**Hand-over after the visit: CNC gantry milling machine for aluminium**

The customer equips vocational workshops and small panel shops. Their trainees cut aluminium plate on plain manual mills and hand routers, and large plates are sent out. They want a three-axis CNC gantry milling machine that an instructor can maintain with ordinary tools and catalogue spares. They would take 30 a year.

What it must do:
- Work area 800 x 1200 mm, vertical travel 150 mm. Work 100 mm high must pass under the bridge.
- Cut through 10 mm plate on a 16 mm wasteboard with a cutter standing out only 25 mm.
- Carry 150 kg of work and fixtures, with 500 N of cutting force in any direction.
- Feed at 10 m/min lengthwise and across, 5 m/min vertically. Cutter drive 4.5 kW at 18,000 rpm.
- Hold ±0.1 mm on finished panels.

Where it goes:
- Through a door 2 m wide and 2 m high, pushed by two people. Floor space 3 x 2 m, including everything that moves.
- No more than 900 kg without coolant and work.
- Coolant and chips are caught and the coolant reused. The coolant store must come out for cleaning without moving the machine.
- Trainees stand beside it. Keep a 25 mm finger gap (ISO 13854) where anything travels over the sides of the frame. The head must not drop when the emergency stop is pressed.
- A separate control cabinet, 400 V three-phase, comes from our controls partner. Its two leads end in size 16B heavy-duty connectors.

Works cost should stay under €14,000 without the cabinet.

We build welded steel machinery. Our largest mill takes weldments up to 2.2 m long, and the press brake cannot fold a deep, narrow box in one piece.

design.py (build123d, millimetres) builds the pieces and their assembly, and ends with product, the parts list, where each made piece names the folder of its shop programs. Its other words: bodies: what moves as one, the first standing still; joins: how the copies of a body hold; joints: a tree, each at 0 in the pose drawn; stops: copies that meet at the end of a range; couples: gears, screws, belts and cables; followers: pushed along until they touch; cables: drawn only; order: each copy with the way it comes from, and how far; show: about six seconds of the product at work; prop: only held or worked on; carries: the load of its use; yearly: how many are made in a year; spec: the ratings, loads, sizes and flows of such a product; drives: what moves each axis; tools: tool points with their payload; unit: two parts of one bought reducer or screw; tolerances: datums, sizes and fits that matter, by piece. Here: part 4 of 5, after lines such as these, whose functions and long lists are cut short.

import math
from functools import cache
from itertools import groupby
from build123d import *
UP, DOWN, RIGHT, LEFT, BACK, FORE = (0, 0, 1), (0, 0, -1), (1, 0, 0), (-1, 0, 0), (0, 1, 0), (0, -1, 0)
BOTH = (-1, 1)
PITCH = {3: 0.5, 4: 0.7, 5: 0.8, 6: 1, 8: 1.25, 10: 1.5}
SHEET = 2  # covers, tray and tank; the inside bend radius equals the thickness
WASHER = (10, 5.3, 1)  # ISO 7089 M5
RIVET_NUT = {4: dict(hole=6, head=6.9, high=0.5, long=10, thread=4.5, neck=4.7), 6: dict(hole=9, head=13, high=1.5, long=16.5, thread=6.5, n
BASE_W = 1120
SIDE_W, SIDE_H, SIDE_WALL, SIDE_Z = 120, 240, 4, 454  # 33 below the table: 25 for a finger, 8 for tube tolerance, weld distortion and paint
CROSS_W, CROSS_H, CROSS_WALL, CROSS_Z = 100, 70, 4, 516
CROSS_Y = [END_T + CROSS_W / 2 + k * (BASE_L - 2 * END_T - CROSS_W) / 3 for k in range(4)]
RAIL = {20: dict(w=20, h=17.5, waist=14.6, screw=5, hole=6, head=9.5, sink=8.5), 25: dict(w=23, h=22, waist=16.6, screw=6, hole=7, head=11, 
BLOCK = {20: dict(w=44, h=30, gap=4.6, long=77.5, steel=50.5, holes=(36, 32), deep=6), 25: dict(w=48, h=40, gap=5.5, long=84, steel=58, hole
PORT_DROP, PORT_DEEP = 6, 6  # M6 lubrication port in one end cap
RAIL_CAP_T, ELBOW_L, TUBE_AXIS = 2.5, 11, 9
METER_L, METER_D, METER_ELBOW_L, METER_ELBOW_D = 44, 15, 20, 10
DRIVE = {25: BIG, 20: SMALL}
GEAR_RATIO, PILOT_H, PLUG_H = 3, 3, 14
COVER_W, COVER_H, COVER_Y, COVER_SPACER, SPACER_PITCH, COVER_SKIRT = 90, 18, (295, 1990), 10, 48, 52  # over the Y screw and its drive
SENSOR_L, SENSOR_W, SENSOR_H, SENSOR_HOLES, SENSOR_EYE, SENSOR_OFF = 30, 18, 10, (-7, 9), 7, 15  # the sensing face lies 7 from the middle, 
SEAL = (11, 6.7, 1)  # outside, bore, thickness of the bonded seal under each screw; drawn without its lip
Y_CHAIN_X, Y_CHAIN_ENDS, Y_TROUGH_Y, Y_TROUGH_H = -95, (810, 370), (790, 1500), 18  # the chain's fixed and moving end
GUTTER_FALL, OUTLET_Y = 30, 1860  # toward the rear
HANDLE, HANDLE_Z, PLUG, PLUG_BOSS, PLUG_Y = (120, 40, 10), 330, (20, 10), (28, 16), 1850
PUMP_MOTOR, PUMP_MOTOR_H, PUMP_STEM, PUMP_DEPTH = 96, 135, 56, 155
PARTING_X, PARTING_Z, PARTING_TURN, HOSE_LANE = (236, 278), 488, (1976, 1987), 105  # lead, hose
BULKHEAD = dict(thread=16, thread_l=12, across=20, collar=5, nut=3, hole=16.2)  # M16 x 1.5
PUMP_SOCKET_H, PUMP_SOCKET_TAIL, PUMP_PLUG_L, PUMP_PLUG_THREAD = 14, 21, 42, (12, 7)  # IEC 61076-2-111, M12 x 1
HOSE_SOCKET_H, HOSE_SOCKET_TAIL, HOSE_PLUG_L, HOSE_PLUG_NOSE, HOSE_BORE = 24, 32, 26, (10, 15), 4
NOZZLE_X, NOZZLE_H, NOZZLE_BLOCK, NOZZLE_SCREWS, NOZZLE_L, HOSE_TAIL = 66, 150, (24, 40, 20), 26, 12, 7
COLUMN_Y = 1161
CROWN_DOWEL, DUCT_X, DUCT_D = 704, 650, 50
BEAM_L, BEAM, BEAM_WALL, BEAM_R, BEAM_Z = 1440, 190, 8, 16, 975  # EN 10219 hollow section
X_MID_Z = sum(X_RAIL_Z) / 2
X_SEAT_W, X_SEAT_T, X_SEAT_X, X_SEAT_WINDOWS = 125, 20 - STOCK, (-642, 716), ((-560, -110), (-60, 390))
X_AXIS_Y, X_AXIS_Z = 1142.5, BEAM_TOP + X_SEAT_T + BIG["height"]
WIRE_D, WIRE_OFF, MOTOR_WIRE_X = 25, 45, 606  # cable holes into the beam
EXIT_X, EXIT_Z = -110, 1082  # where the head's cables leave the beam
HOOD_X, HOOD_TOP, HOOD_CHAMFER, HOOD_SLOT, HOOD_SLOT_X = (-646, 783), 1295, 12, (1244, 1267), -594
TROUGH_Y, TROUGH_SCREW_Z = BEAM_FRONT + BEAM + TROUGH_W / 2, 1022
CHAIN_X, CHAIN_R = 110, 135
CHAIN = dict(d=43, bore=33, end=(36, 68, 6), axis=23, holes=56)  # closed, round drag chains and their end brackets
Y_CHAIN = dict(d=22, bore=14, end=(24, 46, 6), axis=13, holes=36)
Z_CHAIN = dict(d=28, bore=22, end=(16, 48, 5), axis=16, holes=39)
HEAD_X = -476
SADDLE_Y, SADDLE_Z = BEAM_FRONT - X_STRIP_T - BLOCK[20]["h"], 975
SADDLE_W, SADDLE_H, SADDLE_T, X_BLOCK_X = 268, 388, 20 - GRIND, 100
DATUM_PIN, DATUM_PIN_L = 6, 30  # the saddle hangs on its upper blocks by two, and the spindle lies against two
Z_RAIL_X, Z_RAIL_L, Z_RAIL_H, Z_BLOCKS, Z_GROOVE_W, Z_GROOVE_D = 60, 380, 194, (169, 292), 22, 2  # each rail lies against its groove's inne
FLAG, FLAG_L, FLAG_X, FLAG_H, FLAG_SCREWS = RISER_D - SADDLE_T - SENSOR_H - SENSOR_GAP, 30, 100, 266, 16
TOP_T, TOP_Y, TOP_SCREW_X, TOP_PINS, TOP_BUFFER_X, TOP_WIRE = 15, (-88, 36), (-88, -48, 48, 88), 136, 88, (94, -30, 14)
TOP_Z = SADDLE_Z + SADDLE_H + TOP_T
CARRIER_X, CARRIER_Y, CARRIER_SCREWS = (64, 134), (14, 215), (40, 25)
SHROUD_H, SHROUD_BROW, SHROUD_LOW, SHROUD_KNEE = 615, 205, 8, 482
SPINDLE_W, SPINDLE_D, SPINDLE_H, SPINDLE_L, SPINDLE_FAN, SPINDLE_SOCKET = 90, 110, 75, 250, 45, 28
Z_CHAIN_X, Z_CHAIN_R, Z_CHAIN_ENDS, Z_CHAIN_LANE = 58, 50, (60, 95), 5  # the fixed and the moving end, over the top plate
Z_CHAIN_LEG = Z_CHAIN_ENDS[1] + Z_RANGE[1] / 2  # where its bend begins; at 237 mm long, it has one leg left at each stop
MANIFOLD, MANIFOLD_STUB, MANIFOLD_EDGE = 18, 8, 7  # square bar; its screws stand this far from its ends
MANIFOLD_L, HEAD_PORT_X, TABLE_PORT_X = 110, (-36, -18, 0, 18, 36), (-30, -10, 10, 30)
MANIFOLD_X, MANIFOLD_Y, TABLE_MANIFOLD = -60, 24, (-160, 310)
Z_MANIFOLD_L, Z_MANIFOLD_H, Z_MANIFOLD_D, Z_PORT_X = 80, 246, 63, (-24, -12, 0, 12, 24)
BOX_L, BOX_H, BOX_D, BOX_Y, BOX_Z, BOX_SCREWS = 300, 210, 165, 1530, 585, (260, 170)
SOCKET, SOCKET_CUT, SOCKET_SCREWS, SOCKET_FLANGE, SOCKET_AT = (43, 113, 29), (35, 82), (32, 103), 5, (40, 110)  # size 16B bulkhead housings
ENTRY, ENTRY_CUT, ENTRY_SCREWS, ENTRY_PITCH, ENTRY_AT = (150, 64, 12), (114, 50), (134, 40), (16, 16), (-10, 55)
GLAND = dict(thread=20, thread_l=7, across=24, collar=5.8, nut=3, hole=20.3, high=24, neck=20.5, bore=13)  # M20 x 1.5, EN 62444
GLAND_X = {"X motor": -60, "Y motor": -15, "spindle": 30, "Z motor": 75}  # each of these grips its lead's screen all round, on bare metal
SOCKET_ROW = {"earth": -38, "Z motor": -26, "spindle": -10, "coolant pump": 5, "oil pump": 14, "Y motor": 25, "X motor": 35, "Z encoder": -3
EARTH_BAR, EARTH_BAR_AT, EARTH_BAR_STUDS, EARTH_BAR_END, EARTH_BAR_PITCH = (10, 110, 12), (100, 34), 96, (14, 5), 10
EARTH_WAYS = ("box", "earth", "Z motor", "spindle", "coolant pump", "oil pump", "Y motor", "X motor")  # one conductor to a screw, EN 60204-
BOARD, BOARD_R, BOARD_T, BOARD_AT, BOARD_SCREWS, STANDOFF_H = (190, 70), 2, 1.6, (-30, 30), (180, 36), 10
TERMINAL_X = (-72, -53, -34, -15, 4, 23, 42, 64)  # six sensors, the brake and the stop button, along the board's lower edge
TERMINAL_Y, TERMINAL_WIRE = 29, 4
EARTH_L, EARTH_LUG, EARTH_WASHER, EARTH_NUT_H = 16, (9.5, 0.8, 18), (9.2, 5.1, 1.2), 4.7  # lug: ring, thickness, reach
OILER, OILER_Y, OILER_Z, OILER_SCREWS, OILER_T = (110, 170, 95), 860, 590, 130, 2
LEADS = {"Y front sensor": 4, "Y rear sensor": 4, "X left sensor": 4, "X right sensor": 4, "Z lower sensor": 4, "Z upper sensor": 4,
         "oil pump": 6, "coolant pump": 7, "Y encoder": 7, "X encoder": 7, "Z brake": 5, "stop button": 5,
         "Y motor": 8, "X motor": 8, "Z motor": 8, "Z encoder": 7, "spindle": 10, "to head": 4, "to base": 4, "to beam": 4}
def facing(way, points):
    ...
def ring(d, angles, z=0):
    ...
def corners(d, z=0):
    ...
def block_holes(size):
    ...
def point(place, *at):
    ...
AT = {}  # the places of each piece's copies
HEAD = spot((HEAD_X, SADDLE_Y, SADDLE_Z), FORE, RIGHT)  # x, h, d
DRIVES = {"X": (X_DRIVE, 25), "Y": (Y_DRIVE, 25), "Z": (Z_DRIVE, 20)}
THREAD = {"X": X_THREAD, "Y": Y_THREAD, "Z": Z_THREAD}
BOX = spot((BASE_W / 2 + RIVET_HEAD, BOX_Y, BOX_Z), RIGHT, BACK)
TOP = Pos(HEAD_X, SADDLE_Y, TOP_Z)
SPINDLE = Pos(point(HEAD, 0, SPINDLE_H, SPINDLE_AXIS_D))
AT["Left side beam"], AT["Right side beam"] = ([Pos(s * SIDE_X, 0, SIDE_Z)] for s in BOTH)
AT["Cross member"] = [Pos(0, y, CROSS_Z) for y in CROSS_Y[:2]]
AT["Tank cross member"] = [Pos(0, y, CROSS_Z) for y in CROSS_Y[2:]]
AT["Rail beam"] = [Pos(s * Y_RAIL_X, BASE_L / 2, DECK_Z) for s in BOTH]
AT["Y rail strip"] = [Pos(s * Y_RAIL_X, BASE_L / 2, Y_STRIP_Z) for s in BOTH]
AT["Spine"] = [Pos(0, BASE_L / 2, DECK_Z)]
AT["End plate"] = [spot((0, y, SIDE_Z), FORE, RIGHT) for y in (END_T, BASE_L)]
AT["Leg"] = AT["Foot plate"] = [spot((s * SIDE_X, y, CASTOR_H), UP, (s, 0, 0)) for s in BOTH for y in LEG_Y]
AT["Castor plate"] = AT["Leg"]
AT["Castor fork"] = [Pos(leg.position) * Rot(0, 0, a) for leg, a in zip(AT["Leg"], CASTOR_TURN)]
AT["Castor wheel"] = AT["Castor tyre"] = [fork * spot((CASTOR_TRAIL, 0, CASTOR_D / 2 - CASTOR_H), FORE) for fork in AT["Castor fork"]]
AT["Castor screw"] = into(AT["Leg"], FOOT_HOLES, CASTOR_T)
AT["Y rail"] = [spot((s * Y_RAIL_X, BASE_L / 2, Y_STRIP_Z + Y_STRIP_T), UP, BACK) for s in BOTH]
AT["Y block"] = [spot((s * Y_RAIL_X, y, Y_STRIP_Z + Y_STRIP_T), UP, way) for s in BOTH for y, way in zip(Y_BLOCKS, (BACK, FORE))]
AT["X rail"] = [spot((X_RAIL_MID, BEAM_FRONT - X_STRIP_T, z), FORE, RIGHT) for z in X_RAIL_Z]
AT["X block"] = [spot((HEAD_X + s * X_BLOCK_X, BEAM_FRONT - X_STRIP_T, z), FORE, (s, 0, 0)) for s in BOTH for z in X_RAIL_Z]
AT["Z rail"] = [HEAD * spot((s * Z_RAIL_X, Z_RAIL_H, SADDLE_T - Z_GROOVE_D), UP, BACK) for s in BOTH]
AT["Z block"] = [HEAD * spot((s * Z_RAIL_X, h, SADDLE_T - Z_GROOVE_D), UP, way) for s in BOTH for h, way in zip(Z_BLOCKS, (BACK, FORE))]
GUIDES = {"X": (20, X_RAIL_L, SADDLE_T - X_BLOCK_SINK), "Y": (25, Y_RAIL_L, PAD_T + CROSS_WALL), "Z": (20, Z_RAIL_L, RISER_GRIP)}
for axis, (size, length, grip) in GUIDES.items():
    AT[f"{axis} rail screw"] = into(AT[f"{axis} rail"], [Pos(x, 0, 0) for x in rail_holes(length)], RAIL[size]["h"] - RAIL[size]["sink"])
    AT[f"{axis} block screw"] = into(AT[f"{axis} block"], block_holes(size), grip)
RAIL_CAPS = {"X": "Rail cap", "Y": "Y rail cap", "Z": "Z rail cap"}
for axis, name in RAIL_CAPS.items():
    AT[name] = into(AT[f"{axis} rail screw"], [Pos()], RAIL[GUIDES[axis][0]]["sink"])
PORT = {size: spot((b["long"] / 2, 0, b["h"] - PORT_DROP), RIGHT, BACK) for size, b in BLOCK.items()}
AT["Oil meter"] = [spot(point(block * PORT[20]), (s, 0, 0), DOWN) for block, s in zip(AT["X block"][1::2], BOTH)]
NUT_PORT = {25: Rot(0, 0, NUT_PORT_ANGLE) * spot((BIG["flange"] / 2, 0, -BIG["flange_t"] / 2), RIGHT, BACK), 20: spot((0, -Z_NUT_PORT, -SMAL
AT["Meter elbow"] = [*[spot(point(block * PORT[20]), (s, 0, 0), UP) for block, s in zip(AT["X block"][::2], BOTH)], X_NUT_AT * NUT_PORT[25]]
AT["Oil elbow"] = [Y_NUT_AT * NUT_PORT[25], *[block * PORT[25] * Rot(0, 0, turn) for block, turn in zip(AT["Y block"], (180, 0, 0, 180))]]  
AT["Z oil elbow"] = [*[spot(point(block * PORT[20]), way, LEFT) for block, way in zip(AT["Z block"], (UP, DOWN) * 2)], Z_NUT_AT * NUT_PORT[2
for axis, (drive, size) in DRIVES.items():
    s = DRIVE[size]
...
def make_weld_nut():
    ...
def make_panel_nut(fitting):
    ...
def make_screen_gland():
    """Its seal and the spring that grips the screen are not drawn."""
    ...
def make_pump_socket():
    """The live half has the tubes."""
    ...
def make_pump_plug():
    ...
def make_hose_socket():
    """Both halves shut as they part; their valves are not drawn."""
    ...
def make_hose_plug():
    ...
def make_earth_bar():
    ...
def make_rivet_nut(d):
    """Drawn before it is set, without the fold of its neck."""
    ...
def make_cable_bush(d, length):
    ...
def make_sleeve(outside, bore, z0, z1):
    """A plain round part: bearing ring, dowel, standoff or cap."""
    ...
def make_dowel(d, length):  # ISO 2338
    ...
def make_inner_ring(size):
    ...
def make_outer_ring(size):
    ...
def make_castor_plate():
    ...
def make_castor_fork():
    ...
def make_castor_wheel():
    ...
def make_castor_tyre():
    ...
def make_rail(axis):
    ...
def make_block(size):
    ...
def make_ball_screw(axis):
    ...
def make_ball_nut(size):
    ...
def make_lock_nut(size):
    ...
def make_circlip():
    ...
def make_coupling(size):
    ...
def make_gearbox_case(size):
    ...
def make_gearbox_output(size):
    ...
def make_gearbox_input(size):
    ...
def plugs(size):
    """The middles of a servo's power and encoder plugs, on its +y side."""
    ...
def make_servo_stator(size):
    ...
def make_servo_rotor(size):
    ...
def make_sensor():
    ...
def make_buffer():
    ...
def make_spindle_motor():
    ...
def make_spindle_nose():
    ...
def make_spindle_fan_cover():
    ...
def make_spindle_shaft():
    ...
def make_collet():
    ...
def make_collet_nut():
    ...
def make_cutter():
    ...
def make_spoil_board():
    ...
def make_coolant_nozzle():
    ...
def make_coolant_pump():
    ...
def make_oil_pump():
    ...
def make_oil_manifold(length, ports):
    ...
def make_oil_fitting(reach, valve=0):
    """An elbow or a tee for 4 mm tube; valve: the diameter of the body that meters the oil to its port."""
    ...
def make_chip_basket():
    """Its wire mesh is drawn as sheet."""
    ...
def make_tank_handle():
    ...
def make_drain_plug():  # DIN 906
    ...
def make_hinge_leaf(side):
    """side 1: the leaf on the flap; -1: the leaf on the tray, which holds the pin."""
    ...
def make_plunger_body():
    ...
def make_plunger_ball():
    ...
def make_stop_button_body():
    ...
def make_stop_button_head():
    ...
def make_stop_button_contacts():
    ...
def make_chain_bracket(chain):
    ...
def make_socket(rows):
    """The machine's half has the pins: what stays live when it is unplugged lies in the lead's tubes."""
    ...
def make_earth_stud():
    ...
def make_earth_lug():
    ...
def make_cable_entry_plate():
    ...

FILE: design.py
# standard, thread and length of the screws, by the job that they do; all without a nylon-insert nut or a lock washer go in with medium thread lock
SCREWS = {name: size for size, jobs in {
    ("ISO4762", 3, 8): ["Board"],
    ("ISO4762", 3, 12): ["X sensor", "Y sensor", "Z sensor"],
    ("ISO4762", 4, 16): ["Z cap"],
    ("ISO4762", 4, 20): ["Entry"],
    ("ISO4762", 5, 10): ["Gutter", "Shroud"],
    ("ISO4762", 5, 12): ["Earth"],
    ("ISO4762", 5, 16): ["X rail", "Z rail", "Z block", "Z servo", "Ear", "Post", "Mast", "Carrier screw, thread lock"],
    ("ISO4762", 5, 20): ["X block", "Flag"],
    ("ISO4762", 5, 25): ["Z gearbox"],
    ("ISO4762", 5, 30): ["Nozzle", "Manifold", "Z manifold"],
    ("ISO4762", 6, 12): ["Tray screw, thread lock", "Tank lock"],
    ("ISO4762", 6, 16): ["Z housing"],
    ("ISO4762", 6, 20): ["Y rail", "X servo", "Y servo", "Z nut", "Stop", "Tank", "Pump"],
    ("ISO4762", 6, 25): ["X gearbox", "Y gearbox", "X nut", "Y nut"],
    ("ISO4762", 6, 30): ["Y block"],
    ("ISO4762", 8, 16): ["X housing"],
    ("ISO4762", 8, 20): ["Top plate"],
    ("ISO4762", 8, 25): ["Z fixed block", "Y housing", "Arm", "Z plate", "Z stop", "Spindle"],
    ("ISO4762", 8, 30): ["Beam"],
    ("ISO4762", 8, 35): ["X seat", "Y seat"],
    ("ISO4762", 10, 20): ["Castor"],
    ("ISO4762", 10, 30): ["Column"],
    ("ISO7380", 4, 12): ["Lid", "Socket", "Z chain"],
    ("ISO7380", 4, 16): ["Chain", "Y chain"],
    ("ISO7380", 5, 10): ["Column cover", "Foot cover", "End cover", "Hood front", "Hood", "Trough"],
    ("ISO7380", 5, 20): ["Y cover"],
    ("ISO7380", 6, 20): ["Box", "Oil pump"],
    ("ISO10642", 5, 16): ["X cap", "Y cap"],
}.items() for name in (job if "screw" in job else f"{job} screw" for job in jobs)}


def make_screw(name):
    standard, d, length = SCREWS[name]
    return {"ISO4762": make_cap_screw, "ISO7380": make_button_screw, "ISO10642": make_countersunk_screw}[standard](d, length)


LOOSE = None  # between two stretches of a cable: here it rolls or hangs as the axis moves


def cable(d, finish, way):
    """A cable along straight runs between (body, point), with each corner rounded to 3.5 diameters."""
    through = []
    for stretch in [list(points) for held, points in groupby(way, bool) if held]:
        stretch = [(body, Vector(at)) for body, at in stretch]
        runs = [(b[1] - a[1]).normalized() for a, b in zip(stretch, stretch[1:])]
        through.append((*stretch[0], runs[0]))
        for (body, at), before, after in zip(stretch[1:], runs, runs[1:]):
            back = 3.5 * d * math.tan(math.radians(before.get_angle(after)) / 2)
            for p, heading in ((at - before * back, before), (at + after * back, after)):
                if (p - through[-1][1]).dot(heading) > 1:
                    through.append((body, p, heading))
        through.append((*stretch[-1], runs[-1]))
    return {"d": d, "finish": finish, "through": [[body, [round(v, 2) for v in p], [round(v, 3) for v in heading]] for body, p, heading in through]}


def on(body, *points, place=Pos()):
    return [(body, point(place, *p)) for p in points]


# side by side in the 50 mm ducts, and across the drag chain
DUCT = dict(zip(("spindle", "coolant", "Z motor", "X motor", "Z encoder", "X encoder", "Z brake", "stop button", "oil", "X left sensor", "X right sensor", "Z lower sensor", "Z upper sensor", "to head", "to beam"),
                [(0, 0, 0), *ring(24, range(0, 360, 60)), *ring(36, range(30, 390, 60)), *ring(39, (0, 180))]))
CHAIN_LANE = {"Z lower sensor": (-2, -11, 34), "Z upper sensor": (3, -11, 40), "oil": (-7, -9, 46), "Z brake": (6, -6, -16), "Z encoder": (-1, -4, -8), "Z motor": (-9, -1, 2),
              "coolant": (-4.5, 8, 26), "spindle": (7, 4, 14), "to head": (3.5, 13, 52)}  # across, up, and where it rises to the head
UNDER_Z, WELL_X, CROSSING_Z, OVER_Z = 415, 416, 555, 48  # under the base; the gap beside the tank; between the tank's hangers and the gutter; over the top plate
BONDS = ("to beam", "to base", "to head")

def lug_end(name, seen=Pos(), out=0):
    return point(seen.inverse() * AT["Earth lug"][EARTHS.index(name)], EARTH_LUG[2] + out, 0, 2)


def chain_mouth(bracket, chain):
    return point(bracket, chain["end"][0] / 2, 0, chain["axis"])


def through_y_chain(across):
    fixed, moving = (Vector(chain_mouth(bracket, Y_CHAIN)) + Vector(across, 0, 0) for bracket in AT["Y chain bracket"])
    lead = Vector(0, -2 * Y_CHAIN["end"][0], 0)
    return [*on("frame", fixed + lead, fixed), LOOSE, *on("table", moving, moving + lead * 0.55)]


def z_chain_legs(across=0):
    """Up the fixed leg of the Z slide's drag chain, and down its moving leg; each end bracket clamps what it holds."""
    fixed, moving = (Vector(chain_mouth(bracket, Z_CHAIN)) + Vector(across, 0, 0) for bracket in AT["Z chain bracket"])
    return on("saddle", fixed, (fixed.X, fixed.Y, TOP_Z + Z_CHAIN_LEG)), on("z slide", (moving.X, moving.Y, TOP_Z + Z_CHAIN_LEG), moving)


def to_slide(name, across, way=None):
    """Over the hood, down to the top plate and round the Z slide's drag chain."""
    (_, up), down = z_chain_legs(across)
    x, y, z = up[1][0], up[1][1], TOP_Z + 9
    return [*to_head(name, way), *on("saddle", (x, SADDLE_Y + 38, z), (x, y, z)), up, LOOSE, down[0]]


def from_box(name):
    """From a socket, a board terminal or an earth stud, out through a gland or the entry plate."""
    x, z = (GLAND_X[name], SOCKET_AT[1]) if name in GLAND_X else (ENTRY_AT[0] + ENTRY_HOLES[name][0], ENTRY_AT[1] + ENTRY_HOLES[name][1])
    on_board = [n for n in LEADS if "sensor" in n] + ["Z brake", "stop button"]
    if name in on_board:
        terminal = (BOARD_AT[0] + TERMINAL_X[on_board.index(name)], SHEET + STANDOFF_H + BOARD_T + TERMINAL_WIRE)
        way = [(terminal[0], BOARD_AT[1] - TERMINAL_Y - 4, terminal[1]), (terminal[0], -25, terminal[1]), (x, -75, z)]
    elif name in BONDS:
        u, v, w = lug_end(name, BOX)
        bow = v + 16 + 6 * BONDS.index(name)
        way = [(u, v, w), (u, bow, w), (u, bow, z), (x, bow, z)]
    else:
        row, at = SOCKET_ROW[name], SOCKET_AT["encoder" not in name]
        way = [(BOX_L / 2 - 15, row, at), (BOX_L / 2 - 40, row, at), (x, row, z)]
    return on("frame", *way, (x, UNDER_Z - BOX_Z, z), place=BOX)


def under_base(name, y, z):
    """From the box, under the side beam and up beside the tank."""
    way = from_box(name)
    return way + on("frame", (way[-1][1][0], y, UNDER_Z), (WELL_X, y, UNDER_Z), (WELL_X, y, z))


def up_column(name, z, way=None):
    u, v, _ = DUCT[name]
    return (way or from_box(name)) + on("frame", (DUCT_X + u, COLUMN_Y + v, UNDER_Z), (DUCT_X + u, COLUMN_Y + v, z))


def out_of_beam(name, y, way=None):
    """Up the right column, along inside the beam and out through its back."""
    u, v, _ = DUCT[name]
    return up_column(name, EXIT_Z + u, way) + on("frame", (EXIT_X + v, COLUMN_Y + v, EXIT_Z + u), (EXIT_X + v, y, EXIT_Z + u))


def to_head(name, way=None):
    """Out of the beam, round the drag chain and over the hood."""
    (across, up, rise), end = CHAIN_LANE[name], CHAIN["end"][0]
    y, low, high = TROUGH_Y + across, CHAIN_Z + up, CHAIN_Z + 2 * CHAIN_R - up
    return [*out_of_beam(name, y + 10, way), *on("frame", (0, y, low), (CHAIN_X + end / 2, y, low)), LOOSE,
            *on("saddle", (HEAD_X + (sum(CARRIER_X) + end) / 2, y, high), (HEAD_X + rise, y, high), (HEAD_X + rise, y, TOP_Z + OVER_Z), (HEAD_X + rise, SADDLE_Y + 90, TOP_Z + OVER_Z))]


def plug_mouth(axis, k, out=0, across=0):
    x, y, z = plugs(DRIVES[axis][1])[k]
    return point(AT[f"{axis} servo stator"][0], x + across, y, z + 11 + out)


def sensor_tail(axis, k, out=0):
    return point(AT[f"{axis} sensor"][k], -SENSOR_L / 2 - out, 0, SENSOR_H / 2)


def tube_end(fitting, out=0):
    return point(fitting, ELBOW_L + out, 0, TUBE_AXIS)


def head_oil():
    """From the pump to the head's plain junction, and on at full pressure to the meters of the four X blocks, the X nut and the Z slide's manifold."""
    z_slide, left, nut, feed, right = (MANIFOLD_X + x for x in HEAD_PORT_X)
    port, x, valve = MANIFOLD + MANIFOLD_STUB, DUCT_X - 15, METER_ELBOW_L - ELBOW_L

    def behind_saddle(x):
        return on("saddle", (x, MANIFOLD_Y, port), (x, MANIFOLD_Y, port + 16), (x, MANIFOLD_Y + 30, port + 16), (x, MANIFOLD_Y + 30, -40), place=TOP)

    ways = [to_head("oil", on("frame", (x, OILER_Y, OILER_Z - OILER[1] / 2), (x, OILER_Y, UNDER_Z))) + on("saddle", (feed, MANIFOLD_Y, OVER_Z), (feed, MANIFOLD_Y, port), place=TOP)]
    for s, x, meter, elbow in zip(BOTH, (left, right), AT["Oil meter"], AT["Meter elbow"]):
        (tx, ty, tz), gap_z, side = point(meter, -5, 0, TUBE_AXIS), SADDLE_Z + SHROUD_BROW - 6, HEAD_X + s * (SADDLE_W / 2 - 16)
        ways.append(behind_saddle(x) + on("saddle", (side, SADDLE_Y + 12, TOP_Z - 80), (side, SADDLE_Y + 12, gap_z), (tx, ty, gap_z), (tx, ty, tz)))
        ways.append(on("saddle", point(meter, METER_L, 0, TUBE_AXIS), tube_end(elbow, valve)))
    slot, elbow = sum(HOOD_SLOT) / 2 - TOP_Z, AT["Meter elbow"][2]  # through the hood's slot, beside the arm
    ways.append(behind_saddle(nut) + on("saddle", (90, 28, -80), (90, 28, slot), (-20, 72, slot), place=TOP) + on("saddle", tube_end(elbow, valve + 11), tube_end(elbow, valve)))
    x, h, d = point(HEAD.inverse() * AT["Z manifold"][0] * Z_PORTS[-1], 0, 0, MANIFOLD_STUB)
    front, top = 16 - TOP_Y[0], SADDLE_H + TOP_T  # a loop over the top plate takes up the stroke
    return [*ways, [*on("saddle", (z_slide, MANIFOLD_Y, port), (z_slide, MANIFOLD_Y, OVER_Z), (x, -10, 70), (x, -10, 100), place=TOP), LOOSE,
                    *on("z slide", (x, top + 100, front), (x, h + 22, front), (x, h + 22, d), (x, h, d), place=HEAD)]]


def slide_oil():
    """From the Z slide's manifold, between the blocks and behind the screw, to the four Z blocks and the Z nut."""
    lower_left, upper_left, lower_right, upper_right, nut = (HEAD.inverse() * elbow for elbow in AT["Z oil elbow"])
    middle, over, under = sum(Z_BLOCKS) / 2, tube_end(lower_left)[2], SADDLE_T + 12
    ways = []
    for port, elbow, lane in zip(Z_PORTS, (lower_left, nut, lower_right, upper_right, upper_left), (None, middle - 4.5, middle, middle + 4.5, None)):
        x, h, d = point(HEAD.inverse() * AT["Z manifold"][0] * port, 0, 0, MANIFOLD_STUB)
        across = [(-Z_RAIL_X - 30, lane, over), (-Z_RAIL_X + 18, lane, over)] if lane else []
        past = [(-22, lane, under), (14, lane, under)] if tube_end(elbow)[0] > 0 else []
        ways.append(on("z slide", (x, h, d), (x, h, under), *across, *past, tube_end(elbow, 17), tube_end(elbow), place=HEAD))
    return ways


def table_oil():
    """From the pump along a cross member and round the table's drag chain to its manifold, and on to the four Y blocks and the Y nut."""
    left_front, left_rear, right_front, right_rear, nut, feed = (point(AT["Table manifold"][0] * port, 0, 0, MANIFOLD_STUB) for port in TABLE_PORTS)
    x, y, lane, level = BASE_W / 2 + 18, CROSS_Y[1] + CROSS_W / 2 + 3, Y_CHAIN_X - 3, tube_end(AT["Oil elbow"][1])[2]
    chain = through_y_chain(-3)
    ways = [[*on("frame", (x, OILER_Y, OILER_Z - OILER[1] / 2), (x, OILER_Y, SIDE_Z - 20), (x, y, SIDE_Z - 20), (WELL_X + 10, y, SIDE_Z - 20), (WELL_X + 10, y, CROSSING_Z), (lane, y, CROSSING_Z), (lane, y, chain[0][1][2])),
             *chain[:-1], *on("table", (lane, feed[1], chain[-1][1][2]), feed)]]

    def away(port, x):
        s = math.copysign(1, x - port[0])
        return [port, (port[0] + 10 * s, *port[1:]), (port[0] + 30 * s, port[1], level), (x, port[1], level)]

    for port, x, elbow in zip((left_front, left_rear, right_front, right_rear), (-280, -250, 280, 250), AT["Oil elbow"][1:]):
        ways.append(on("table", *away(port, x), (x, *tube_end(elbow)[1:]), tube_end(elbow)))
    elbow = AT["Oil elbow"][0]
    return [*ways, on("table", *away(nut, 100), (100, tube_end(elbow)[1], level), tube_end(elbow, 67), tube_end(elbow))]


def bar_way(name):
    return EARTH_BAR_AT[0] + EARTH_BAR[0] / 2, EARTH_BAR_AT[1] + BAR_WAYS[name], SHEET + EARTH_BAR[2] / 2


def to_bar(name):
    """A green-yellow core, from the power socket or from where its lead is stripped there, to its own way of the earth bar."""
    (x, y, z), row, at = bar_way(name), SOCKET_ROW[name], SOCKET_AT[1]
    return on("frame", (BOX_L / 2 - 15, row, at), (x + 15, row, at), (x + 15, y, at - 50), (x + 15, y, z), (x, y, z), place=BOX)


def pump_lines():
    """The coolant pump's lead and hose, each from the pump to its plug and from its socket into the frame."""
    pump, (lead_x, hose_x), (lead_y, hose_y), h = AT["Coolant pump"][0], PARTING_X, PARTING_TURN, PARTING_Z
    x, y, z = point(pump, 0, PUMP_MOTOR / 2 + 20, PUMP_MOTOR_H - 35)
    lead = on("frame", (x, y, z), (x, y + 80, z), (x, y + 160, h), (x, lead_y, h), (lead_x, lead_y, h), point(AT["Pump plug"][0], 0, 0, PUMP_PLUG_L))
    supply = under_base("coolant pump", 1690, CROSSING_Z) + on("frame", (lead_x, 1690, CROSSING_Z), (lead_x, 1750, CROSSING_Z), (lead_x, 1830, h), point(AT["Pump socket"][0], 0, 0, -PUMP_SOCKET_TAIL))
    (x, y, z), over = point(pump, 0, PUMP_MOTOR / 2 + 30, 24), CROSSING_Z - 15
    hose = on("frame", (x, y, z), (x, y + 38, z), (HOSE_LANE, y + 38, h), (HOSE_LANE, hose_y, h), (hose_x, hose_y, h), point(AT["Hose plug"][0], 0, 0, HOSE_PLUG_L))
    feed = on("frame", point(AT["Hose socket"][0], 0, 0, -HOSE_SOCKET_TAIL), (hose_x, 1820, h), (hose_x, 1760, over), (hose_x, 1710, over),
              (WELL_X, 1710, over), (WELL_X, 1710, UNDER_Z), (DUCT_X + DUCT["coolant"][0], 1710, UNDER_Z))
    return lead, supply, hose, feed


def earth_bonds():
    """The conductors from the power socket to the earth bar, from the bar to the box, from the box to its lid, and from the base to the table."""
    (x, y, z), (u, v, w) = lug_end("supply", BOX), bar_way("box")
    supply = on("frame", (u, v, w), (u + 19, v, w), (u + 19, v - 21, z), (x, y + 16, z), (x, y, z), place=BOX)
    (x, y, z), far = lug_end("to lid", BOX), lug_end("lid", BOX)
    strap = on("frame", (x, y, z), (x, y + 14, z), (x - 25, y + 14, z + 45), (x - 25, y + 130, z + 45), (x - 25, y + 130, far[2] - 20), (x, y + 30, far[2]), far, place=BOX)
    x, y, z = lug_end("to table", out=20)
    table = [*on("frame", lug_end("to table"), (x, y, z), (x - 10, y + 14, z + 5), (Y_CHAIN_X + 3, y + 14, z + 5)), *through_y_chain(3), *on("table", lug_end("table", out=17), lug_end("table"))]
    return to_bar("earth"), supply, strap, table

def cables():
    ways = {}
    for k, name in enumerate(("motor", "encoder")):
        (x, _, z), y = plug_mouth("Y", k), OUTLET_Y - 50 + 15 * k
        ways[f"Y {name}"] = under_base(f"Y {name}", y, CROSSING_Z) + on("frame", (150, y, CROSSING_Z), (150, y, z), (x, y, z), plug_mouth("Y", k))
        x, y, z = MOTOR_WIRE_X + 4.5 - 9 * k, X_AXIS_Y + WIRE_OFF + 1, plug_mouth("X", k)[2]
        ways[f"X {name}"] = up_column(f"X {name}", 1030) + on("frame", (x, y, 1110), (x, y, z), plug_mouth("X", k, 30 + 72 * k), plug_mouth("X", k))
    for name, k, across in (("Z motor", 0, -4), ("Z brake", 0, 5), ("Z encoder", 1, 0)):
        x, y, _ = plug_mouth("Z", k, 0, across)
        ways[name] = to_head(name) + on("saddle", (x, y, TOP_Z + OVER_Z), plug_mouth("Z", k, 0, across))
    for k, name in enumerate(("X left sensor", "X right sensor")):
        x, y, z = sensor_tail("X", k, WIRE_OFF - SENSOR_OFF - SENSOR_L / 2)
        ways[name] = up_column(name, 1120 + 10 * k) + on("frame", (x, y, 1120 + 10 * k), (x, y, z), sensor_tail("X", k))
    x, y, z = sensor_tail("Y", 0, 70)
    ways["Y front sensor"] = under_base("Y front sensor", 1660, 500) + on("frame", (WELL_X, y, 500), (x, y, 500), (x, y, z), sensor_tail("Y", 0))
    x, y, z = sensor_tail("Y", 1, 60)
    ways["Y rear sensor"] = under_base("Y rear sensor", 1670, 570) + on("frame", (x, y, 570), (x, y, z), sensor_tail("Y", 1))
    x, y = TOP_WIRE[:2]
    ways["Z upper sensor"] = to_head("Z upper sensor") + on("saddle", (x - 2.5, y, OVER_Z), (x - 2.5, y, -20), place=TOP) + on("saddle", sensor_tail("Z", 1, 14), sensor_tail("Z", 1))
    ways["Z lower sensor"] = (to_head("Z lower sensor") + on("saddle", (x + 2.5, y, OVER_Z), (x + 2.5, y, -22), (FLAG_X + 16, -26, -48), (FLAG_X + 16, -26, -190), place=TOP)
                              + on("saddle", sensor_tail("Z", 0, 25), sensor_tail("Z", 0)))
    ways["stop button"] = up_column("stop button", X_MID_Z) + on("frame", (0, 0, -150), (0, 0, -47), place=AT["Stop button body"][0])
    way, (x, y, z) = to_slide("spindle", -Z_CHAIN_LANE), point(SPINDLE, 0, 0, SPINDLE_L + SPINDLE_FAN + 30)
    ways["spindle"] = way + on("z slide", (*way[-1][1][:2], z + 60), (x, y, z + 22), (x, y, z))
    pump_lead, ways["coolant pump"], pump_hose, feed = pump_lines()
    way = from_box("oil pump")
    ways["oil pump"] = way + on("frame", (way[-1][1][0], OILER_Y, UNDER_Z), (way[-1][1][0], OILER_Y, OILER_Z - OILER[1] / 2))
    ways["to head"] = to_head("to head") + on("saddle", (-40, 10, OVER_Z), place=TOP) + on("saddle", lug_end("head", out=22), lug_end("head"))
    (x, y, z), near_y = lug_end("base", out=40), CROSS_Y[2] + CROSS_W / 2 + 15
    ways["to base"] = under_base("to base", near_y, CROSSING_Z) + on("frame", (x, near_y, CROSSING_Z), (x, y, CROSSING_Z), (x, y, z), lug_end("base"))
    x, y, z = lug_end("beam", out=40)
    ways["to beam"] = out_of_beam("to beam", y + 20) + on("frame", (x, y + 20, z), lug_end("beam", out=16), lug_end("beam"))
    colours = {**dict.fromkeys(("spindle", "X motor", "Y motor", "Z motor"), "orange"), **dict.fromkeys(BONDS, "green-yellow")}
    found = [cable(LEADS[name], f"{colours.get(name, 'black')} rubber", way) for name, way in ways.items()]

    top = (BOARD_AT[0] + TERMINAL_X[3], BOARD_AT[1] + TERMINAL_Y + 4, SHEET + STANDOFF_H + BOARD_T + TERMINAL_WIRE)
    found.append(cable(7, "grey rubber", on("frame", top, (top[0], 92, top[2]), (85, 92, SOCKET_AT[0]), (85, 34, SOCKET_AT[0]), (BOX_L / 2 - 15, 34, SOCKET_AT[0]), place=BOX)))
    found += [cable(4, "green-yellow rubber", way) for way in earth_bonds()]
    found += [cable(3, "green-yellow rubber", to_bar(name)) for name in EARTH_WAYS[2:]]
    found.append(cable(LEADS["coolant pump"], "black rubber", pump_lead))

    way, (x, y, z) = to_slide("coolant", Z_CHAIN_LANE, feed), point(AT["Coolant nozzle"][0], 0, NOZZLE_BLOCK[1] / 2 + 12, NOZZLE_BLOCK[2] / 2)
    found += [cable(10, "blue rubber", hose) for hose in (pump_hose, way + on("z slide", (*way[-1][1][:2], z + 80), (x, y, z + 25), (x, y, z)))]

    found += [cable(4, "clear", way) for way in head_oil() + slide_oil() + table_oil()]
    for chain, (fixed, moving), body in ((CHAIN, AT["Chain bracket"], "saddle"), (Y_CHAIN, AT["Y chain bracket"], "table")):
        ends = [["frame", list(chain_mouth(fixed, chain)), way_of(fixed, RIGHT)], [body, list(chain_mouth(moving, chain)), way_of(moving, LEFT)]]
        found.append({"d": chain["d"], "finish": "black plastic", "through": ends})
    up, down = z_chain_legs()
    return [*found, cable(Z_CHAIN["d"], "black plastic", [*up, LOOSE, *down])]


# ================================================================ helpers for the lists in product
def every(*names):
    """All copies of these pieces; a name with a number is that one copy."""
    return [c for n in names for c in ([n] if n[-1].isdigit() else [f"{n}-{k + 1}" for k in range(len(AT[n]))])]


def some(name, first, last):
    return [f"{name}-{k}" for k in range(first, last + 1)]


def place_of(copy):
    name, _, number = copy.rpartition("-")
    return AT[name][int(number) - 1]


def way_of(place, local=UP):
    return [round(v, 4) + 0.0 for v in Vector(point(place, *local)) - place.position]


def put(way, travel, *names):
    return {"put": every(*names), "from": list(way), "travel": travel}


def along(travel, *names):
    """Steps for pieces that come in along their own z axes: one for each direction. A negative travel comes from -z."""
    ways = {}
    for copy in every(*names):
        ways.setdefault(tuple(way_of(place_of(copy), UP if travel > 0 else DOWN)), []).append(copy)
    return [put(way, abs(travel), *copies) for way, copies in ways.items()]


def screwed(*names):
    """Steps for whole kinds of screw, one after the other, or for some copies of one kind."""
    if names[0] in SCREWS:
        return [step for n in names for step in along(SCREWS[n][2] + 12, n)]
    return along(SCREWS[names[0].partition("-")[0]][2] + 12, *names)


def group(name, steps, way, travel):
    return [{"group": name, "steps": steps}, {"put": [f"@{name}"], "from": list(way), "travel": travel}]


def threads(holes, d, depth, male=False, pitch=None):
    return [{"male": male, "d": d, "pitch": pitch or PITCH[d], "from": point(h), "to": point(h, 0, 0, -depth)} for h in holes]


def panel_threads(fitting, male):
    return threads([Pos(0, 0, 0 if male else fitting["nut"])], fitting["thread"], fitting["thread_l" if male else "nut"], male, 1.5)


def rivet_thread(d):
    n = RIVET_NUT[d]
    return threads([Pos(0, 0, n["thread"] - n["long"])], d, n["thread"])


def made(material, finish, *names):
    return {n: {"folder": n.lower().replace(" ", "_"), "material": material, "finish": finish} for n in names}


def bought(name, material, finish, grams, tapped=()):
    return {"bought": name, "material": material, "finish": finish, "grams": grams, **({"threads": list(tapped)} if tapped else {})}


def axis_pieces(axis):
    """The bought parts of one axis."""
    size, (guide, rail_l, _) = DRIVES[axis][1], GUIDES[axis]
    s, big = DRIVE[size], size == 25
    rail = f"profile rail and carriage {guide}, standard, {rail_l} long, {26.5 if guide == 25 else 17.8} kN"
    screw = f"ball screw and nut {size} x {s['lead']}, thread {THREAD[axis]} long, {29 if big else 15.2} kN"
    bearing = f"angular contact ball bearing {'7004' if big else '7202 B'} 2RS P5, matched pair"
    gearbox = f"planetary gearbox, frame {s['frame']}, {GEAR_RATIO}:1, {50 if big else 18} N m, clamp hub input"
    servo = "AC servo motor 230 V " + ("750 W, 2.4 N m, 3000 rpm, 17-bit encoder" if big else "400 W, 1.27 N m, 3000 rpm, 17-bit encoder, 24 V spring brake 1.5 N m")
    lock = threads([Pos(0, 0, s["thread_l"] - s["journal_l"])], s["journal"], s["thread_l"], True, 1)
    return {
        f"{axis} rail": bought(rail, "bearing steel", "ground steel", round(rail_l * (3.21 if guide == 25 else 2.21))),
        f"{axis} block": bought(rail, "bearing steel", "ground steel", 510 if guide == 25 else 300, threads(block_holes(guide), RAIL[guide]["screw"], BLOCK[guide]["deep"]) + threads([PORT[guide]], 6, PORT_DEEP)),
        f"{axis} ball screw": bought(screw, "bearing steel", "bright steel", round((THREAD[axis] + 60) * (3.5 if big else 2.2)), lock),
        f"{axis} ball nut": bought(screw, "bearing steel", "grey steel", 570 if big else 310, threads([NUT_PORT[size]], 6, PORT_DEEP)),
        f"{axis} bearing inner ring": bought(bearing, "bearing steel", "ground steel", 22 if big else 15),
        f"{axis} bearing outer ring": bought(bearing, "bearing steel", "ground steel", 46 if big else 30),
        f"{axis} lock nut": bought(f"precision lock nut M{s['journal']} x 1 with set screw", "steel C45", "blackened steel", 42 if big else 20, threads([Pos()], s["journal"], s["lock_t"], pitch=1)),
        f"{axis} coupling": bought(f"backlash-free jaw coupling D{s['coupling']} L{s['coupling_l']}, clamp hubs {s['end']} and {s['shaft']}", "aluminium", "aluminium", 140 if big else 60),
        f"{axis} gearbox case": bought(gearbox, "steel", "aluminium", 1500 if big else 650, threads(facing(UP, corners(s["gear_circle"])), s["screw"], 12) + threads(facing(DOWN, corners(s["motor_circle"], -s["gear_l"])), s["screw"], 14)),
        f"{axis} gearbox output": bought(gearbox, "steel", "ground steel", 420 if big else 180),
        f"{axis} gearbox input": bought(gearbox, "steel", "ground steel", 220 if big else 100),
        f"{axis} servo stator": bought(servo, "aluminium", "black paint", 1700 if big else 1200),
        f"{axis} servo rotor": bought(servo, "steel", "ground steel", 700 if big else 400),
        f"{axis} sensor": bought("inductive limit and home sensor, flat 30 x 18 x 10, 5 mm, 24 V PNP NC, IP67", "PBT", "yellow plastic", 45),
    }


def screw_body(axis):
    floating = [f"{n}-{'XY'.index(axis) + 1}" for n in ("Bearing spacer", "Floating inner ring", "Circlip")] if axis != "Z" else ["Z bearing spacer"]
    return every(*[f"{axis} {n}" for n in ("ball screw", "bearing inner ring", "lock nut", "coupling", "gearbox output")], *floating)


def bearing_steps(axis, block, cap, sleeve):
    """The fixed end of a screw: cap, bearings in their block, spacer, lock nut and coupling."""
    end = way_of(DRIVES[axis][0], DOWN)
    pair = [step for k in (2, 1) for step in along(40, f"{axis} bearing inner ring-{k}", f"{axis} bearing outer ring-{k}")]
    return [*group(f"{axis} bearings", [put(UP, 100, block), *pair, *along(30, cap), *screwed(f"{axis} cap screw")], end, 100),
            put(end, 70, sleeve), put(end, 60, f"{axis} lock nut"), put(end, 40, f"{axis} coupling")]


def motor_steps(axis, bracket):
    end = way_of(DRIVES[axis][0], DOWN)
    return group(f"{axis} motor unit", [put(UP, 100, bracket), put(end, 60, *[f"{axis} gearbox {n}" for n in ("case", "output", "input")]), *screwed(f"{axis} gearbox screw"),
                                        put(end, 50, f"{axis} servo stator", f"{axis} servo rotor"), *screwed(f"{axis} servo screw")], end, 250)


def screw_steps(axis, elbow):
    """A ball screw takes its nut's housing and the nut's oil elbow."""
    return [put(UP, 100, f"{axis} ball screw", f"{axis} ball nut"), put(way_of(DRIVES[axis][0]), THREAD[axis], f"{axis} nut housing"), *screwed(f"{axis} nut screw"), *along(15, elbow)]


def long_drive_steps(axis):
    """All three pedestals are set against the seat's ledge; the fixed block's pins are then reamed in."""
    k, far = "XY".index(axis) + 1, way_of(DRIVES[axis][0])
    unit = [*screw_steps(axis, "Meter elbow-3" if axis == "X" else "Oil elbow-1"), *bearing_steps(axis, f"Fixed block-{k}", f"Bearing cap-{k}", f"Bearing spacer-{k}"),
            put(far, 30, f"Floating inner ring-{k}", f"Floating outer ring-{k}"), put(far, 10, f"Circlip-{k}"), put(far, 30, f"Floating block-{k}")]
    return [*group(f"{axis} screw unit", unit, UP, 150), *motor_steps(axis, f"Gearbox bracket-{k}"), *screwed(f"{axis} seat screw"), *along(-45, f"{axis} seat dowel")]


def rail_steps(axis, way):
    """The rails go against their ledges, and their screws are capped."""
    return [put(way, 100, f"{axis} rail"), *screwed(f"{axis} rail screw"), put(way, 10, RAIL_CAPS[axis])]


def earth(name):
    """The copies that hold one end of an earth conductor, in the order in which they go on."""
    k, studs = EARTHS.index(name) + 1, len(EARTH_STUDS)
    lug = [f"Earth lug-{k}", f"Earth lock washer-{k}"]
    return [f"Earth nut-{k}", *lug, f"Earth nut-{k + studs}"] if name in EARTH_STUDS else [*lug, f"Earth screw-{k - studs}"]


def earth_steps(*names):
    return [step for layer in zip(*map(earth, names)) for step in along(24, *layer)]


def stop_steps(k):
    foot = AT["Stop foot"][k - 1]
    return [*group(f"stop {k}", [put(UP, 50, f"Stop foot-{k}"), put(way_of(foot), 50, f"Stop post-{k}")], way_of(foot), 100),
            *screwed(*some("Stop screw", 2 * k - 1, 2 * k)), put(way_of(foot, RIGHT), 15, f"Buffer-{k}")]

def hinge(name, parent, child, place, **more):
    return {"name": name, "type": "hinge", "on": parent, "moves": child, "at": point(place), "axis": way_of(place), **more}


def slide(name, parent, child, at, way, travel):
    return {"name": name, "type": "slide", "on": parent, "moves": child, "at": at, "axis": list(way), "range": list(travel)}


def joined(how, first, *others):
    return [[first, copy, how] for copy in every(*others)]


def paired(how, first, second):
    return [[a, b, how] for a, b in zip(every(first), every(second))]


if __name__ == "__main__":
    assembly = Compound(children=[
        *[at * make_left_side_beam() for at in AT["Left side beam"]],  # Left side beam
        *[at * make_right_side_beam() for at in AT["Right side beam"]],  # Right side beam
        *[at * make_cross_member() for at in AT["Cross member"]],  # Cross member
        *[at * make_tank_cross_member() for at in AT["Tank cross member"]],  # Tank cross member
        *[at * make_rail_beam() for at in AT["Rail beam"]],  # Rail beam
        *[at * make_y_rail_strip() for at in AT["Y rail strip"]],  # Y rail strip
        *[at * make_spine() for at in AT["Spine"]],  # Spine
        *[at * make_end_plate() for at in AT["End plate"]],  # End plate
        *[at * make_leg() for at in AT["Leg"]],  # Leg
        *[at * make_foot_plate() for at in AT["Foot plate"]],  # Foot plate
        *[at * make_column_seat() for at in AT["Column seat"]],  # Column seat
        *[at * make_fixed_block() for at in AT["Fixed block"]],  # Fixed block
        *[at * make_floating_block() for at in AT["Floating block"]],  # Floating block
        *[at * make_gearbox_bracket() for at in AT["Gearbox bracket"]],  # Gearbox bracket
        *[at * make_bearing_cap() for at in AT["Bearing cap"]],  # Bearing cap
        *[at * make_z_bearing_cap() for at in AT["Z bearing cap"]],  # Z bearing cap
        *[at * make_bearing_spacer() for at in AT["Bearing spacer"]],  # Bearing spacer
        *[at * make_z_bearing_spacer() for at in AT["Z bearing spacer"]],  # Z bearing spacer
        *[at * make_z_fixed_block() for at in AT["Z fixed block"]],  # Z fixed block
        *[at * make_y_fitted_spacer() for at in AT["Y fitted spacer"]],  # Y fitted spacer
        *[at * make_z_fitted_spacer() for at in AT["Z fitted spacer"]],  # Z fitted spacer
        *[at * make_x_nut_housing() for at in AT["X nut housing"]],  # X nut housing
        *[at * make_y_nut_housing() for at in AT["Y nut housing"]],  # Y nut housing
        *[at * make_z_nut_housing() for at in AT["Z nut housing"]],  # Z nut housing
        *[at * make_y_cover() for at in AT["Y cover"]],  # Y cover
        *[at * make_y_chain_trough() for at in AT["Y chain trough"]],  # Y chain trough
        *[at * make_stop_foot() for at in AT["Stop foot"]],  # Stop foot
        *[at * make_stop_post() for at in AT["Stop post"]],  # Stop post
        *[at * make_table_side() for at in AT["Table side"]],  # Table side
        *[at * make_table_end() for at in AT["Table end"]],  # Table end
        *[at * make_table_rib() for at in AT["Table rib"]],  # Table rib
        *[at * make_table_land() for at in AT["Table land"]],  # Table land
        *[at * make_left_block_pad() for at in AT["Left block pad"]],  # Left block pad
        *[at * make_right_block_pad() for at in AT["Right block pad"]],  # Right block pad
        *[at * make_nut_plate() for at in AT["Nut plate"]],  # Nut plate
        *[at * make_short_strut() for at in AT["Short strut"]],  # Short strut
        *[at * make_long_strut() for at in AT["Long strut"]],  # Long strut
        *[at * make_front_block_strut() for at in AT["Front block strut"]],  # Front block strut
        *[at * make_left_block_strut() for at in AT["Left block strut"]],  # Left block strut
        *[at * make_right_block_strut() for at in AT["Right block strut"]],  # Right block strut
        *[at * make_table_tab() for at in AT["Table tab"]],  # Table tab
        *[at * make_tray() for at in AT["Tray"]],  # Tray
        *[at * make_flap() for at in AT["Flap"]],  # Flap
        *[at * make_catch_tab() for at in AT["Catch tab"]],  # Catch tab
        *[at * make_catch_holder() for at in AT["Catch holder"]],  # Catch holder
        *[at * make_drain_pipe() for at in AT["Drain pipe"]],  # Drain pipe
        *[at * make_gutter() for at in AT["Gutter"]],  # Gutter
        *[at * make_gutter_end() for at in AT["Gutter end"]],  # Gutter end
        *[at * make_coolant_tank() for at in AT["Coolant tank"]],  # Coolant tank
        *[at * make_tank_hanger() for at in AT["Tank hanger"]],  # Tank hanger
        *[at * make_tank_weir() for at in AT["Tank weir"]],  # Tank weir
        *[at * make_tank_deck() for at in AT["Tank deck"]],  # Tank deck
        *[at * make_coupling_plate() for at in AT["Coupling plate"]],  # Coupling plate
        *[at * make_column_plate() for at in AT["Column plate"]],  # Column plate
        *[at * make_column_gusset() for at in AT["Column gusset"]],  # Column gusset
        *[at * make_column_crown() for at in AT["Column crown"]],  # Column crown
        *[at * make_column_cover_right_half() for at in AT["Column cover right half"]],  # Column cover right half
        *[at * make_column_cover_left_half() for at in AT["Column cover left half"]],  # Column cover left half
        *[at * make_foot_cover() for at in AT["Foot cover"]],  # Foot cover
        *[at * make_beam() for at in AT["Beam"]],  # Beam
        *[at * make_beam_foot() for at in AT["Beam foot"]],  # Beam foot
        *[at * make_x_rail_strip() for at in AT["X rail strip"]],  # X rail strip
        *[at * make_x_drive_seat() for at in AT["X drive seat"]],  # X drive seat
        *[at * make_end_lug() for at in AT["End lug"]],  # End lug
        *[at * make_right_end_cover() for at in AT["Right end cover"]],  # Right end cover
        *[at * make_left_end_cover() for at in AT["Left end cover"]],  # Left end cover
        *[at * make_hood() for at in AT["Hood"]],  # Hood
        *[at * make_hood_end() for at in AT["Hood end"]],  # Hood end
        *[at * make_hood_front() for at in AT["Hood front"]],  # Hood front
        *[at * make_name_plate() for at in AT["Name plate"]],  # Name plate
        *[at * make_x_label() for at in AT["X label"]],  # X label
        *[at * make_z_label() for at in AT["Z label"]],  # Z label
        *[at * make_chain_trough() for at in AT["Chain trough"]],  # Chain trough
        *[at * make_saddle() for at in AT["Saddle"]],  # Saddle
        *[at * make_saddle_arm() for at in AT["Saddle arm"]],  # Saddle arm
        *[at * make_top_plate() for at in AT["Top plate"]],  # Top plate
        *[at * make_left_riser() for at in AT["Left riser"]],  # Left riser
        *[at * make_right_riser() for at in AT["Right riser"]],  # Right riser
        *[at * make_z_plate() for at in AT["Z plate"]],  # Z plate
        *[at * make_z_flag() for at in AT["Z flag"]],  # Z flag
        *[at * make_z_stop_bar() for at in AT["Z stop bar"]],  # Z stop bar
        *[at * make_z_stop_pad() for at in AT["Z stop pad"]],  # Z stop pad
        *[at * make_left_shroud_ear() for at in AT["Left shroud ear"]],  # Left shroud ear
        *[at * make_right_shroud_ear() for at in AT["Right shroud ear"]],  # Right shroud ear
        *[at * make_chain_carrier() for at in AT["Chain carrier"]],  # Chain carrier
        *[at * make_chain_post() for at in AT["Chain post"]],  # Chain post
        *[at * make_chain_mast() for at in AT["Chain mast"]],  # Chain mast
        *[at * make_head_shroud() for at in AT["Head shroud"]],  # Head shroud
        *[at * make_shroud_lid() for at in AT["Shroud lid"]],  # Shroud lid
        *[at * make_terminal_box() for at in AT["Terminal box"]],  # Terminal box
        *[at * make_box_lid() for at in AT["Box lid"]],  # Box lid
        *[at * make_lid_gasket() for at in AT["Lid gasket"]],  # Lid gasket
        *[at * make_sensor_board() for at in AT["Sensor board"]],  # Sensor board
        *[at * make_castor_plate() for at in AT["Castor plate"]],  # Castor plate
        *[at * make_castor_fork() for at in AT["Castor fork"]],  # Castor fork
        *[at * make_castor_wheel() for at in AT["Castor wheel"]],  # Castor wheel
        *[at * make_castor_tyre() for at in AT["Castor tyre"]],  # Castor tyre
        *[at * make_rail("X") for at in AT["X rail"]],  # X rail
        *[at * make_block(20) for at in AT["X block"]],  # X block
        *[at * make_ball_screw("X") for at in AT["X ball screw"]],  # X ball screw
        *[at * make_ball_nut(25) for at in AT["X ball nut"]],  # X ball nut
        *[at * make_inner_ring(25) for at in AT["X bearing inner ring"]],  # X bearing inner ring
        *[at * make_outer_ring(25) for at in AT["X bearing outer ring"]],  # X bearing outer ring
        *[at * make_lock_nut(25) for at in AT["X lock nut"]],  # X lock nut
        *[at * make_coupling(25) for at in AT["X coupling"]],  # X coupling
        *[at * make_gearbox_case(25) for at in AT["X gearbox case"]],  # X gearbox case
        *[at * make_gearbox_output(25) for at in AT["X gearbox output"]],  # X gearbox output
        *[at * make_gearbox_input(25) for at in AT["X gearbox input"]],  # X gearbox input
        *[at * make_servo_stator(25) for at in AT["X servo stator"]],  # X servo stator
        *[at * make_servo_rotor(25) for at in AT["X servo rotor"]],  # X servo rotor
        *[at * make_sensor() for at in AT["X sensor"]],  # X sensor
        *[at * make_rail("Y") for at in AT["Y rail"]],  # Y rail
        *[at * make_block(25) for at in AT["Y block"]],  # Y block
        *[at * make_ball_screw("Y") for at in AT["Y ball screw"]],  # Y ball screw
        *[at * make_ball_nut(25) for at in AT["Y ball nut"]],  # Y ball nut
        *[at * make_inner_ring(25) for at in AT["Y bearing inner ring"]],  # Y bearing inner ring
        *[at * make_outer_ring(25) for at in AT["Y bearing outer ring"]],  # Y bearing outer ring
        *[at * make_lock_nut(25) for at in AT["Y lock nut"]],  # Y lock nut
        *[at * make_coupling(25) for at in AT["Y coupling"]],  # Y coupling
        *[at * make_gearbox_case(25) for at in AT["Y gearbox case"]],  # Y gearbox case
        *[at * make_gearbox_output(25) for at in AT["Y gearbox output"]],  # Y gearbox output
        *[at * make_gearbox_input(25) for at in AT["Y gearbox input"]],  # Y gearbox input
        *[at * make_servo_stator(25) for at in AT["Y servo stator"]],  # Y servo stator
        *[at * make_servo_rotor(25) for at in AT["Y servo rotor"]],  # Y servo rotor
        *[at * make_sensor() for at in AT["Y sensor"]],  # Y sensor
        *[at * make_rail("Z") for at in AT["Z rail"]],  # Z rail
        *[at * make_block(20) for at in AT["Z block"]],  # Z block
        *[at * make_ball_screw("Z") for at in AT["Z ball screw"]],  # Z ball screw
        *[at * make_ball_nut(20) for at in AT["Z ball nut"]],  # Z ball nut
        *[at * make_inner_ring(20) for at in AT["Z bearing inner ring"]],  # Z bearing inner ring
        *[at * make_outer_ring(20) for at in AT["Z bearing outer ring"]],  # Z bearing outer ring
        *[at * make_lock_nut(20) for at in AT["Z lock nut"]],  # Z lock nut
        *[at * make_coupling(20) for at in AT["Z coupling"]],  # Z coupling
        *[at * make_gearbox_case(20) for at in AT["Z gearbox case"]],  # Z gearbox case
        *[at * make_gearbox_output(20) for at in AT["Z gearbox output"]],  # Z gearbox output
        *[at * make_gearbox_input(20) for at in AT["Z gearbox input"]],  # Z gearbox input
        *[at * make_servo_stator(20) for at in AT["Z servo stator"]],  # Z servo stator
        *[at * make_servo_rotor(20) for at in AT["Z servo rotor"]],  # Z servo rotor
        *[at * make_sensor() for at in AT["Z sensor"]],  # Z sensor
        *[at * make_inner_ring(25) for at in AT["Floating inner ring"]],  # Floating inner ring
        *[at * make_outer_ring(25) for at in AT["Floating outer ring"]],  # Floating outer ring
        *[at * make_circlip() for at in AT["Circlip"]],  # Circlip
        *[at * make_sleeve(RAIL[20]["head"], 0, -RAIL_CAP_T, 0) for at in AT["Rail cap"]],  # Rail cap
        *[at * make_sleeve(RAIL[25]["head"], 0, -RAIL_CAP_T, 0) for at in AT["Y rail cap"]],  # Y rail cap
        *[at * make_sleeve(RAIL[20]["head"], 0, -RAIL_CAP_T, 0) for at in AT["Z rail cap"]],  # Z rail cap
        *[at * make_sleeve(10, 5.3, 0, COVER_SPACER) for at in AT["Y cover spacer"]],  # Y cover spacer
        *[at * make_buffer() for at in AT["Buffer"]],  # Buffer
        *[at * make_buffer() for at in AT["Z buffer"]],  # Z buffer
        *[at * make_oil_fitting(METER_L, METER_D) for at in AT["Oil meter"]],  # Oil meter
        *[at * make_oil_fitting(METER_ELBOW_L, METER_ELBOW_D) for at in AT["Meter elbow"]],  # Meter elbow
        *[at * make_oil_fitting(ELBOW_L) for at in AT["Oil elbow"]],  # Oil elbow
        *[at * make_oil_fitting(ELBOW_L) for at in AT["Z oil elbow"]],  # Z oil elbow
        *[at * make_oil_manifold(MANIFOLD_L, HEAD_PORTS) for at in AT["Oil manifold"]],  # Oil manifold
        *[at * make_oil_manifold(MANIFOLD_L, TABLE_PORTS) for at in AT["Table manifold"]],  # Table manifold
        *[at * make_oil_manifold(Z_MANIFOLD_L, Z_PORTS) for at in AT["Z manifold"]],  # Z manifold
        *[at * make_oil_pump() for at in AT["Oil pump"]],  # Oil pump
        *[at * make_spindle_motor() for at in AT["Spindle motor"]],  # Spindle motor
        *[at * make_spindle_nose() for at in AT["Spindle nose"]],  # Spindle nose
        *[at * make_spindle_fan_cover() for at in AT["Spindle fan cover"]],  # Spindle fan cover
        *[at * make_spindle_shaft() for at in AT["Spindle shaft"]],  # Spindle shaft
        *[at * make_collet() for at in AT["Collet"]],  # Collet
        *[at * make_collet_nut() for at in AT["Collet nut"]],  # Collet nut
        *[at * make_cutter() for at in AT["Cutter"]],  # Cutter
        *[at * make_coolant_nozzle() for at in AT["Coolant nozzle"]],  # Coolant nozzle
        *[at * make_coolant_pump() for at in AT["Coolant pump"]],  # Coolant pump
        *[at * make_pump_socket() for at in AT["Pump socket"]],  # Pump socket
        *[at * make_pump_plug() for at in AT["Pump plug"]],  # Pump plug
        *[at * make_hose_socket() for at in AT["Hose socket"]],  # Hose socket
        *[at * make_hose_plug() for at in AT["Hose plug"]],  # Hose plug
        *[at * make_panel_nut(BULKHEAD) for at in AT["Bulkhead nut"]],  # Bulkhead nut

        *[at * make_chip_basket() for at in AT["Chip basket"]],  # Chip basket
        *[at * make_tank_handle() for at in AT["Tank handle"]],  # Tank handle
        *[at * make_sleeve(PLUG_BOSS[0], PLUG[0], 0, PLUG_BOSS[1]) for at in AT["Drain socket"]],  # Drain socket
        *[at * make_drain_plug() for at in AT["Drain plug"]],  # Drain plug
        *[at * make_hinge_leaf(-1) for at in AT["Hinge fixed leaf"]],  # Hinge fixed leaf
        *[at * make_hinge_leaf(1) for at in AT["Hinge moving leaf"]],  # Hinge moving leaf
        *[at * make_plunger_body() for at in AT["Plunger body"]],  # Plunger body
        *[at * make_plunger_ball() for at in AT["Plunger ball"]],  # Plunger ball
        *[at * make_stop_button_body() for at in AT["Stop button body"]],  # Stop button body
        *[at * make_stop_button_head() for at in AT["Stop button head"]],  # Stop button head
        *[at * make_sleeve(29, 22, -SHEET - 6, -SHEET) for at in AT["Stop button nut"]],  # Stop button nut
        *[at * make_stop_button_contacts() for at in AT["Stop button contacts"]],  # Stop button contacts
        *[at * make_spoil_board() for at in AT["Spoil board"]],  # Spoil board
        *[at * make_sleeve(*SEAL[:2], 0, SEAL[2]) for at in AT["Tray seal"]],  # Tray seal
        *[at * make_earth_stud() for at in AT["Earth stud"]],  # Earth stud
        *[at * make_earth_lug() for at in AT["Earth lug"]],  # Earth lug
        *[at * make_sleeve(*EARTH_WASHER[:2], 0, EARTH_WASHER[2]) for at in AT["Earth lock washer"]],  # Earth lock washer
        *[at * make_nut(5) for at in AT["Earth nut"]],  # Earth nut
        *[at * make_earth_bar() for at in AT["Earth bar"]],  # Earth bar
        *[at * make_earth_stud() for at in AT["Bar stud"]],  # Bar stud
        *[at * make_sleeve(*EARTH_WASHER[:2], 0, EARTH_WASHER[2]) for at in AT["Bar lock washer"]],  # Bar lock washer
        *[at * make_nut(5) for at in AT["Bar nut"]],  # Bar nut
        *[at * make_chain_bracket(CHAIN) for at in AT["Chain bracket"]],  # Chain bracket
        *[at * make_chain_bracket(Y_CHAIN) for at in AT["Y chain bracket"]],  # Y chain bracket
        *[at * make_chain_bracket(Z_CHAIN) for at in AT["Z chain bracket"]],  # Z chain bracket
        *[at * make_socket(8) for at in AT["Power socket"]],  # Power socket
        *[at * make_socket(10) for at in AT["Signal socket"]],  # Signal socket
        *[at * make_cable_entry_plate() for at in AT["Cable entry plate"]],  # Cable entry plate
        *[at * make_screen_gland() for at in AT["Screen gland"]],  # Screen gland
        *[at * make_panel_nut(GLAND) for at in AT["Gland nut"]],  # Gland nut
        *[at * make_sleeve(4.2, 3, 0, STANDOFF_H + SHEET) for at in AT["Standoff"]],  # Standoff
        *[at * make_dowel(8, 24) for at in AT["Column dowel"]],  # Column dowel
        *[at * make_dowel(6, 20) for at in AT["Beam dowel"]],  # Beam dowel
        *[at * make_dowel(6, 35) for at in AT["X seat dowel"]],  # X seat dowel
        *[at * make_dowel(6, 35) for at in AT["Y seat dowel"]],  # Y seat dowel
        *[at * make_dowel(6, 24) for at in AT["Z block dowel"]],  # Z block dowel
        *[at * make_dowel(8, 30) for at in AT["Arm dowel"]],  # Arm dowel
        *[at * make_dowel(6, 30) for at in AT["Top dowel"]],  # Top dowel
        *[at * make_dowel(DATUM_PIN, DATUM_PIN_L) for at in AT["Saddle pin"]],  # Saddle pin
        *[at * make_dowel(DATUM_PIN, DATUM_PIN_L) for at in AT["Spindle pin"]],  # Spindle pin
        *[at * make_countersunk_screw(5, 12) for at in AT["Hinge screw"]],  # Hinge screw
        *[at * make_countersunk_screw(5, 12) for at in AT["Flap screw"]],  # Flap screw
        *[at * make_nut(5) for at in AT["Hinge nut"]],  # Hinge nut
        *[at * make_nut(5) for at in AT["Flap nut"]],  # Flap nut
        *[at * make_striker_bolt() for at in AT["Striker bolt"]],  # Striker bolt
        *[at * make_nut(8) for at in AT["Striker nut"]],  # Striker nut
        *[at * make_weld_nut() for at in AT["Pump nut"]],  # Pump nut
        *[at * make_nut(4, 1.8) for at in AT["Chain nut"]],  # Chain nut
        *[at * make_nut(4, 1.8) for at in AT["Y chain nut"]],  # Y chain nut
        *[at * make_clinch_nut() for at in AT["Tank lock nut"]],  # Tank lock nut
        *[at * make_nut(4) for at in AT["Box nut"]],  # Box nut
        *[at * make_sleeve(*WASHER[:2], 0, WASHER[2]) for at in AT["Shroud washer"]],  # Shroud washer
        *[at * make_sleeve(*WASHER[:2], 0, WASHER[2]) for at in AT["Gutter washer"]],  # Gutter washer
        *[at * make_rivet_nut(6) for at in AT["Rivet nut"]],  # Rivet nut
        *[at * make_rivet_nut(4) for at in AT["Lid nut"]],  # Lid nut
        *[at * make_cable_bush(DUCT_D, BEAM_WALL) for at in AT["Duct bush"]],  # Duct bush
        *[at * make_cable_bush(WIRE_D, X_SEAT_T + BEAM_WALL) for at in AT["Wire bush"]],  # Wire bush
        *[at * make_cable_bush(TOP_WIRE[2], TOP_T) for at in AT["Top bush"]],  # Top bush
        *[at * make_screw("Castor screw") for at in AT["Castor screw"]],  # Castor screw
        *[at * make_screw("X rail screw") for at in AT["X rail screw"]],  # X rail screw
        *[at * make_screw("Y rail screw") for at in AT["Y rail screw"]],  # Y rail screw
        *[at * make_screw("Z rail screw") for at in AT["Z rail screw"]],  # Z rail screw
        *[at * make_screw("X block screw") for at in AT["X block screw"]],  # X block screw
        *[at * make_screw("Y block screw") for at in AT["Y block screw"]],  # Y block screw
        *[at * make_screw("Z block screw") for at in AT["Z block screw"]],  # Z block screw
        *[at * make_screw("X gearbox screw") for at in AT["X gearbox screw"]],  # X gearbox screw
        *[at * make_screw("Y gearbox screw") for at in AT["Y gearbox screw"]],  # Y gearbox screw
        *[at * make_screw("Z gearbox screw") for at in AT["Z gearbox screw"]],  # Z gearbox screw
        *[at * make_screw("X servo screw") for at in AT["X servo screw"]],  # X servo screw
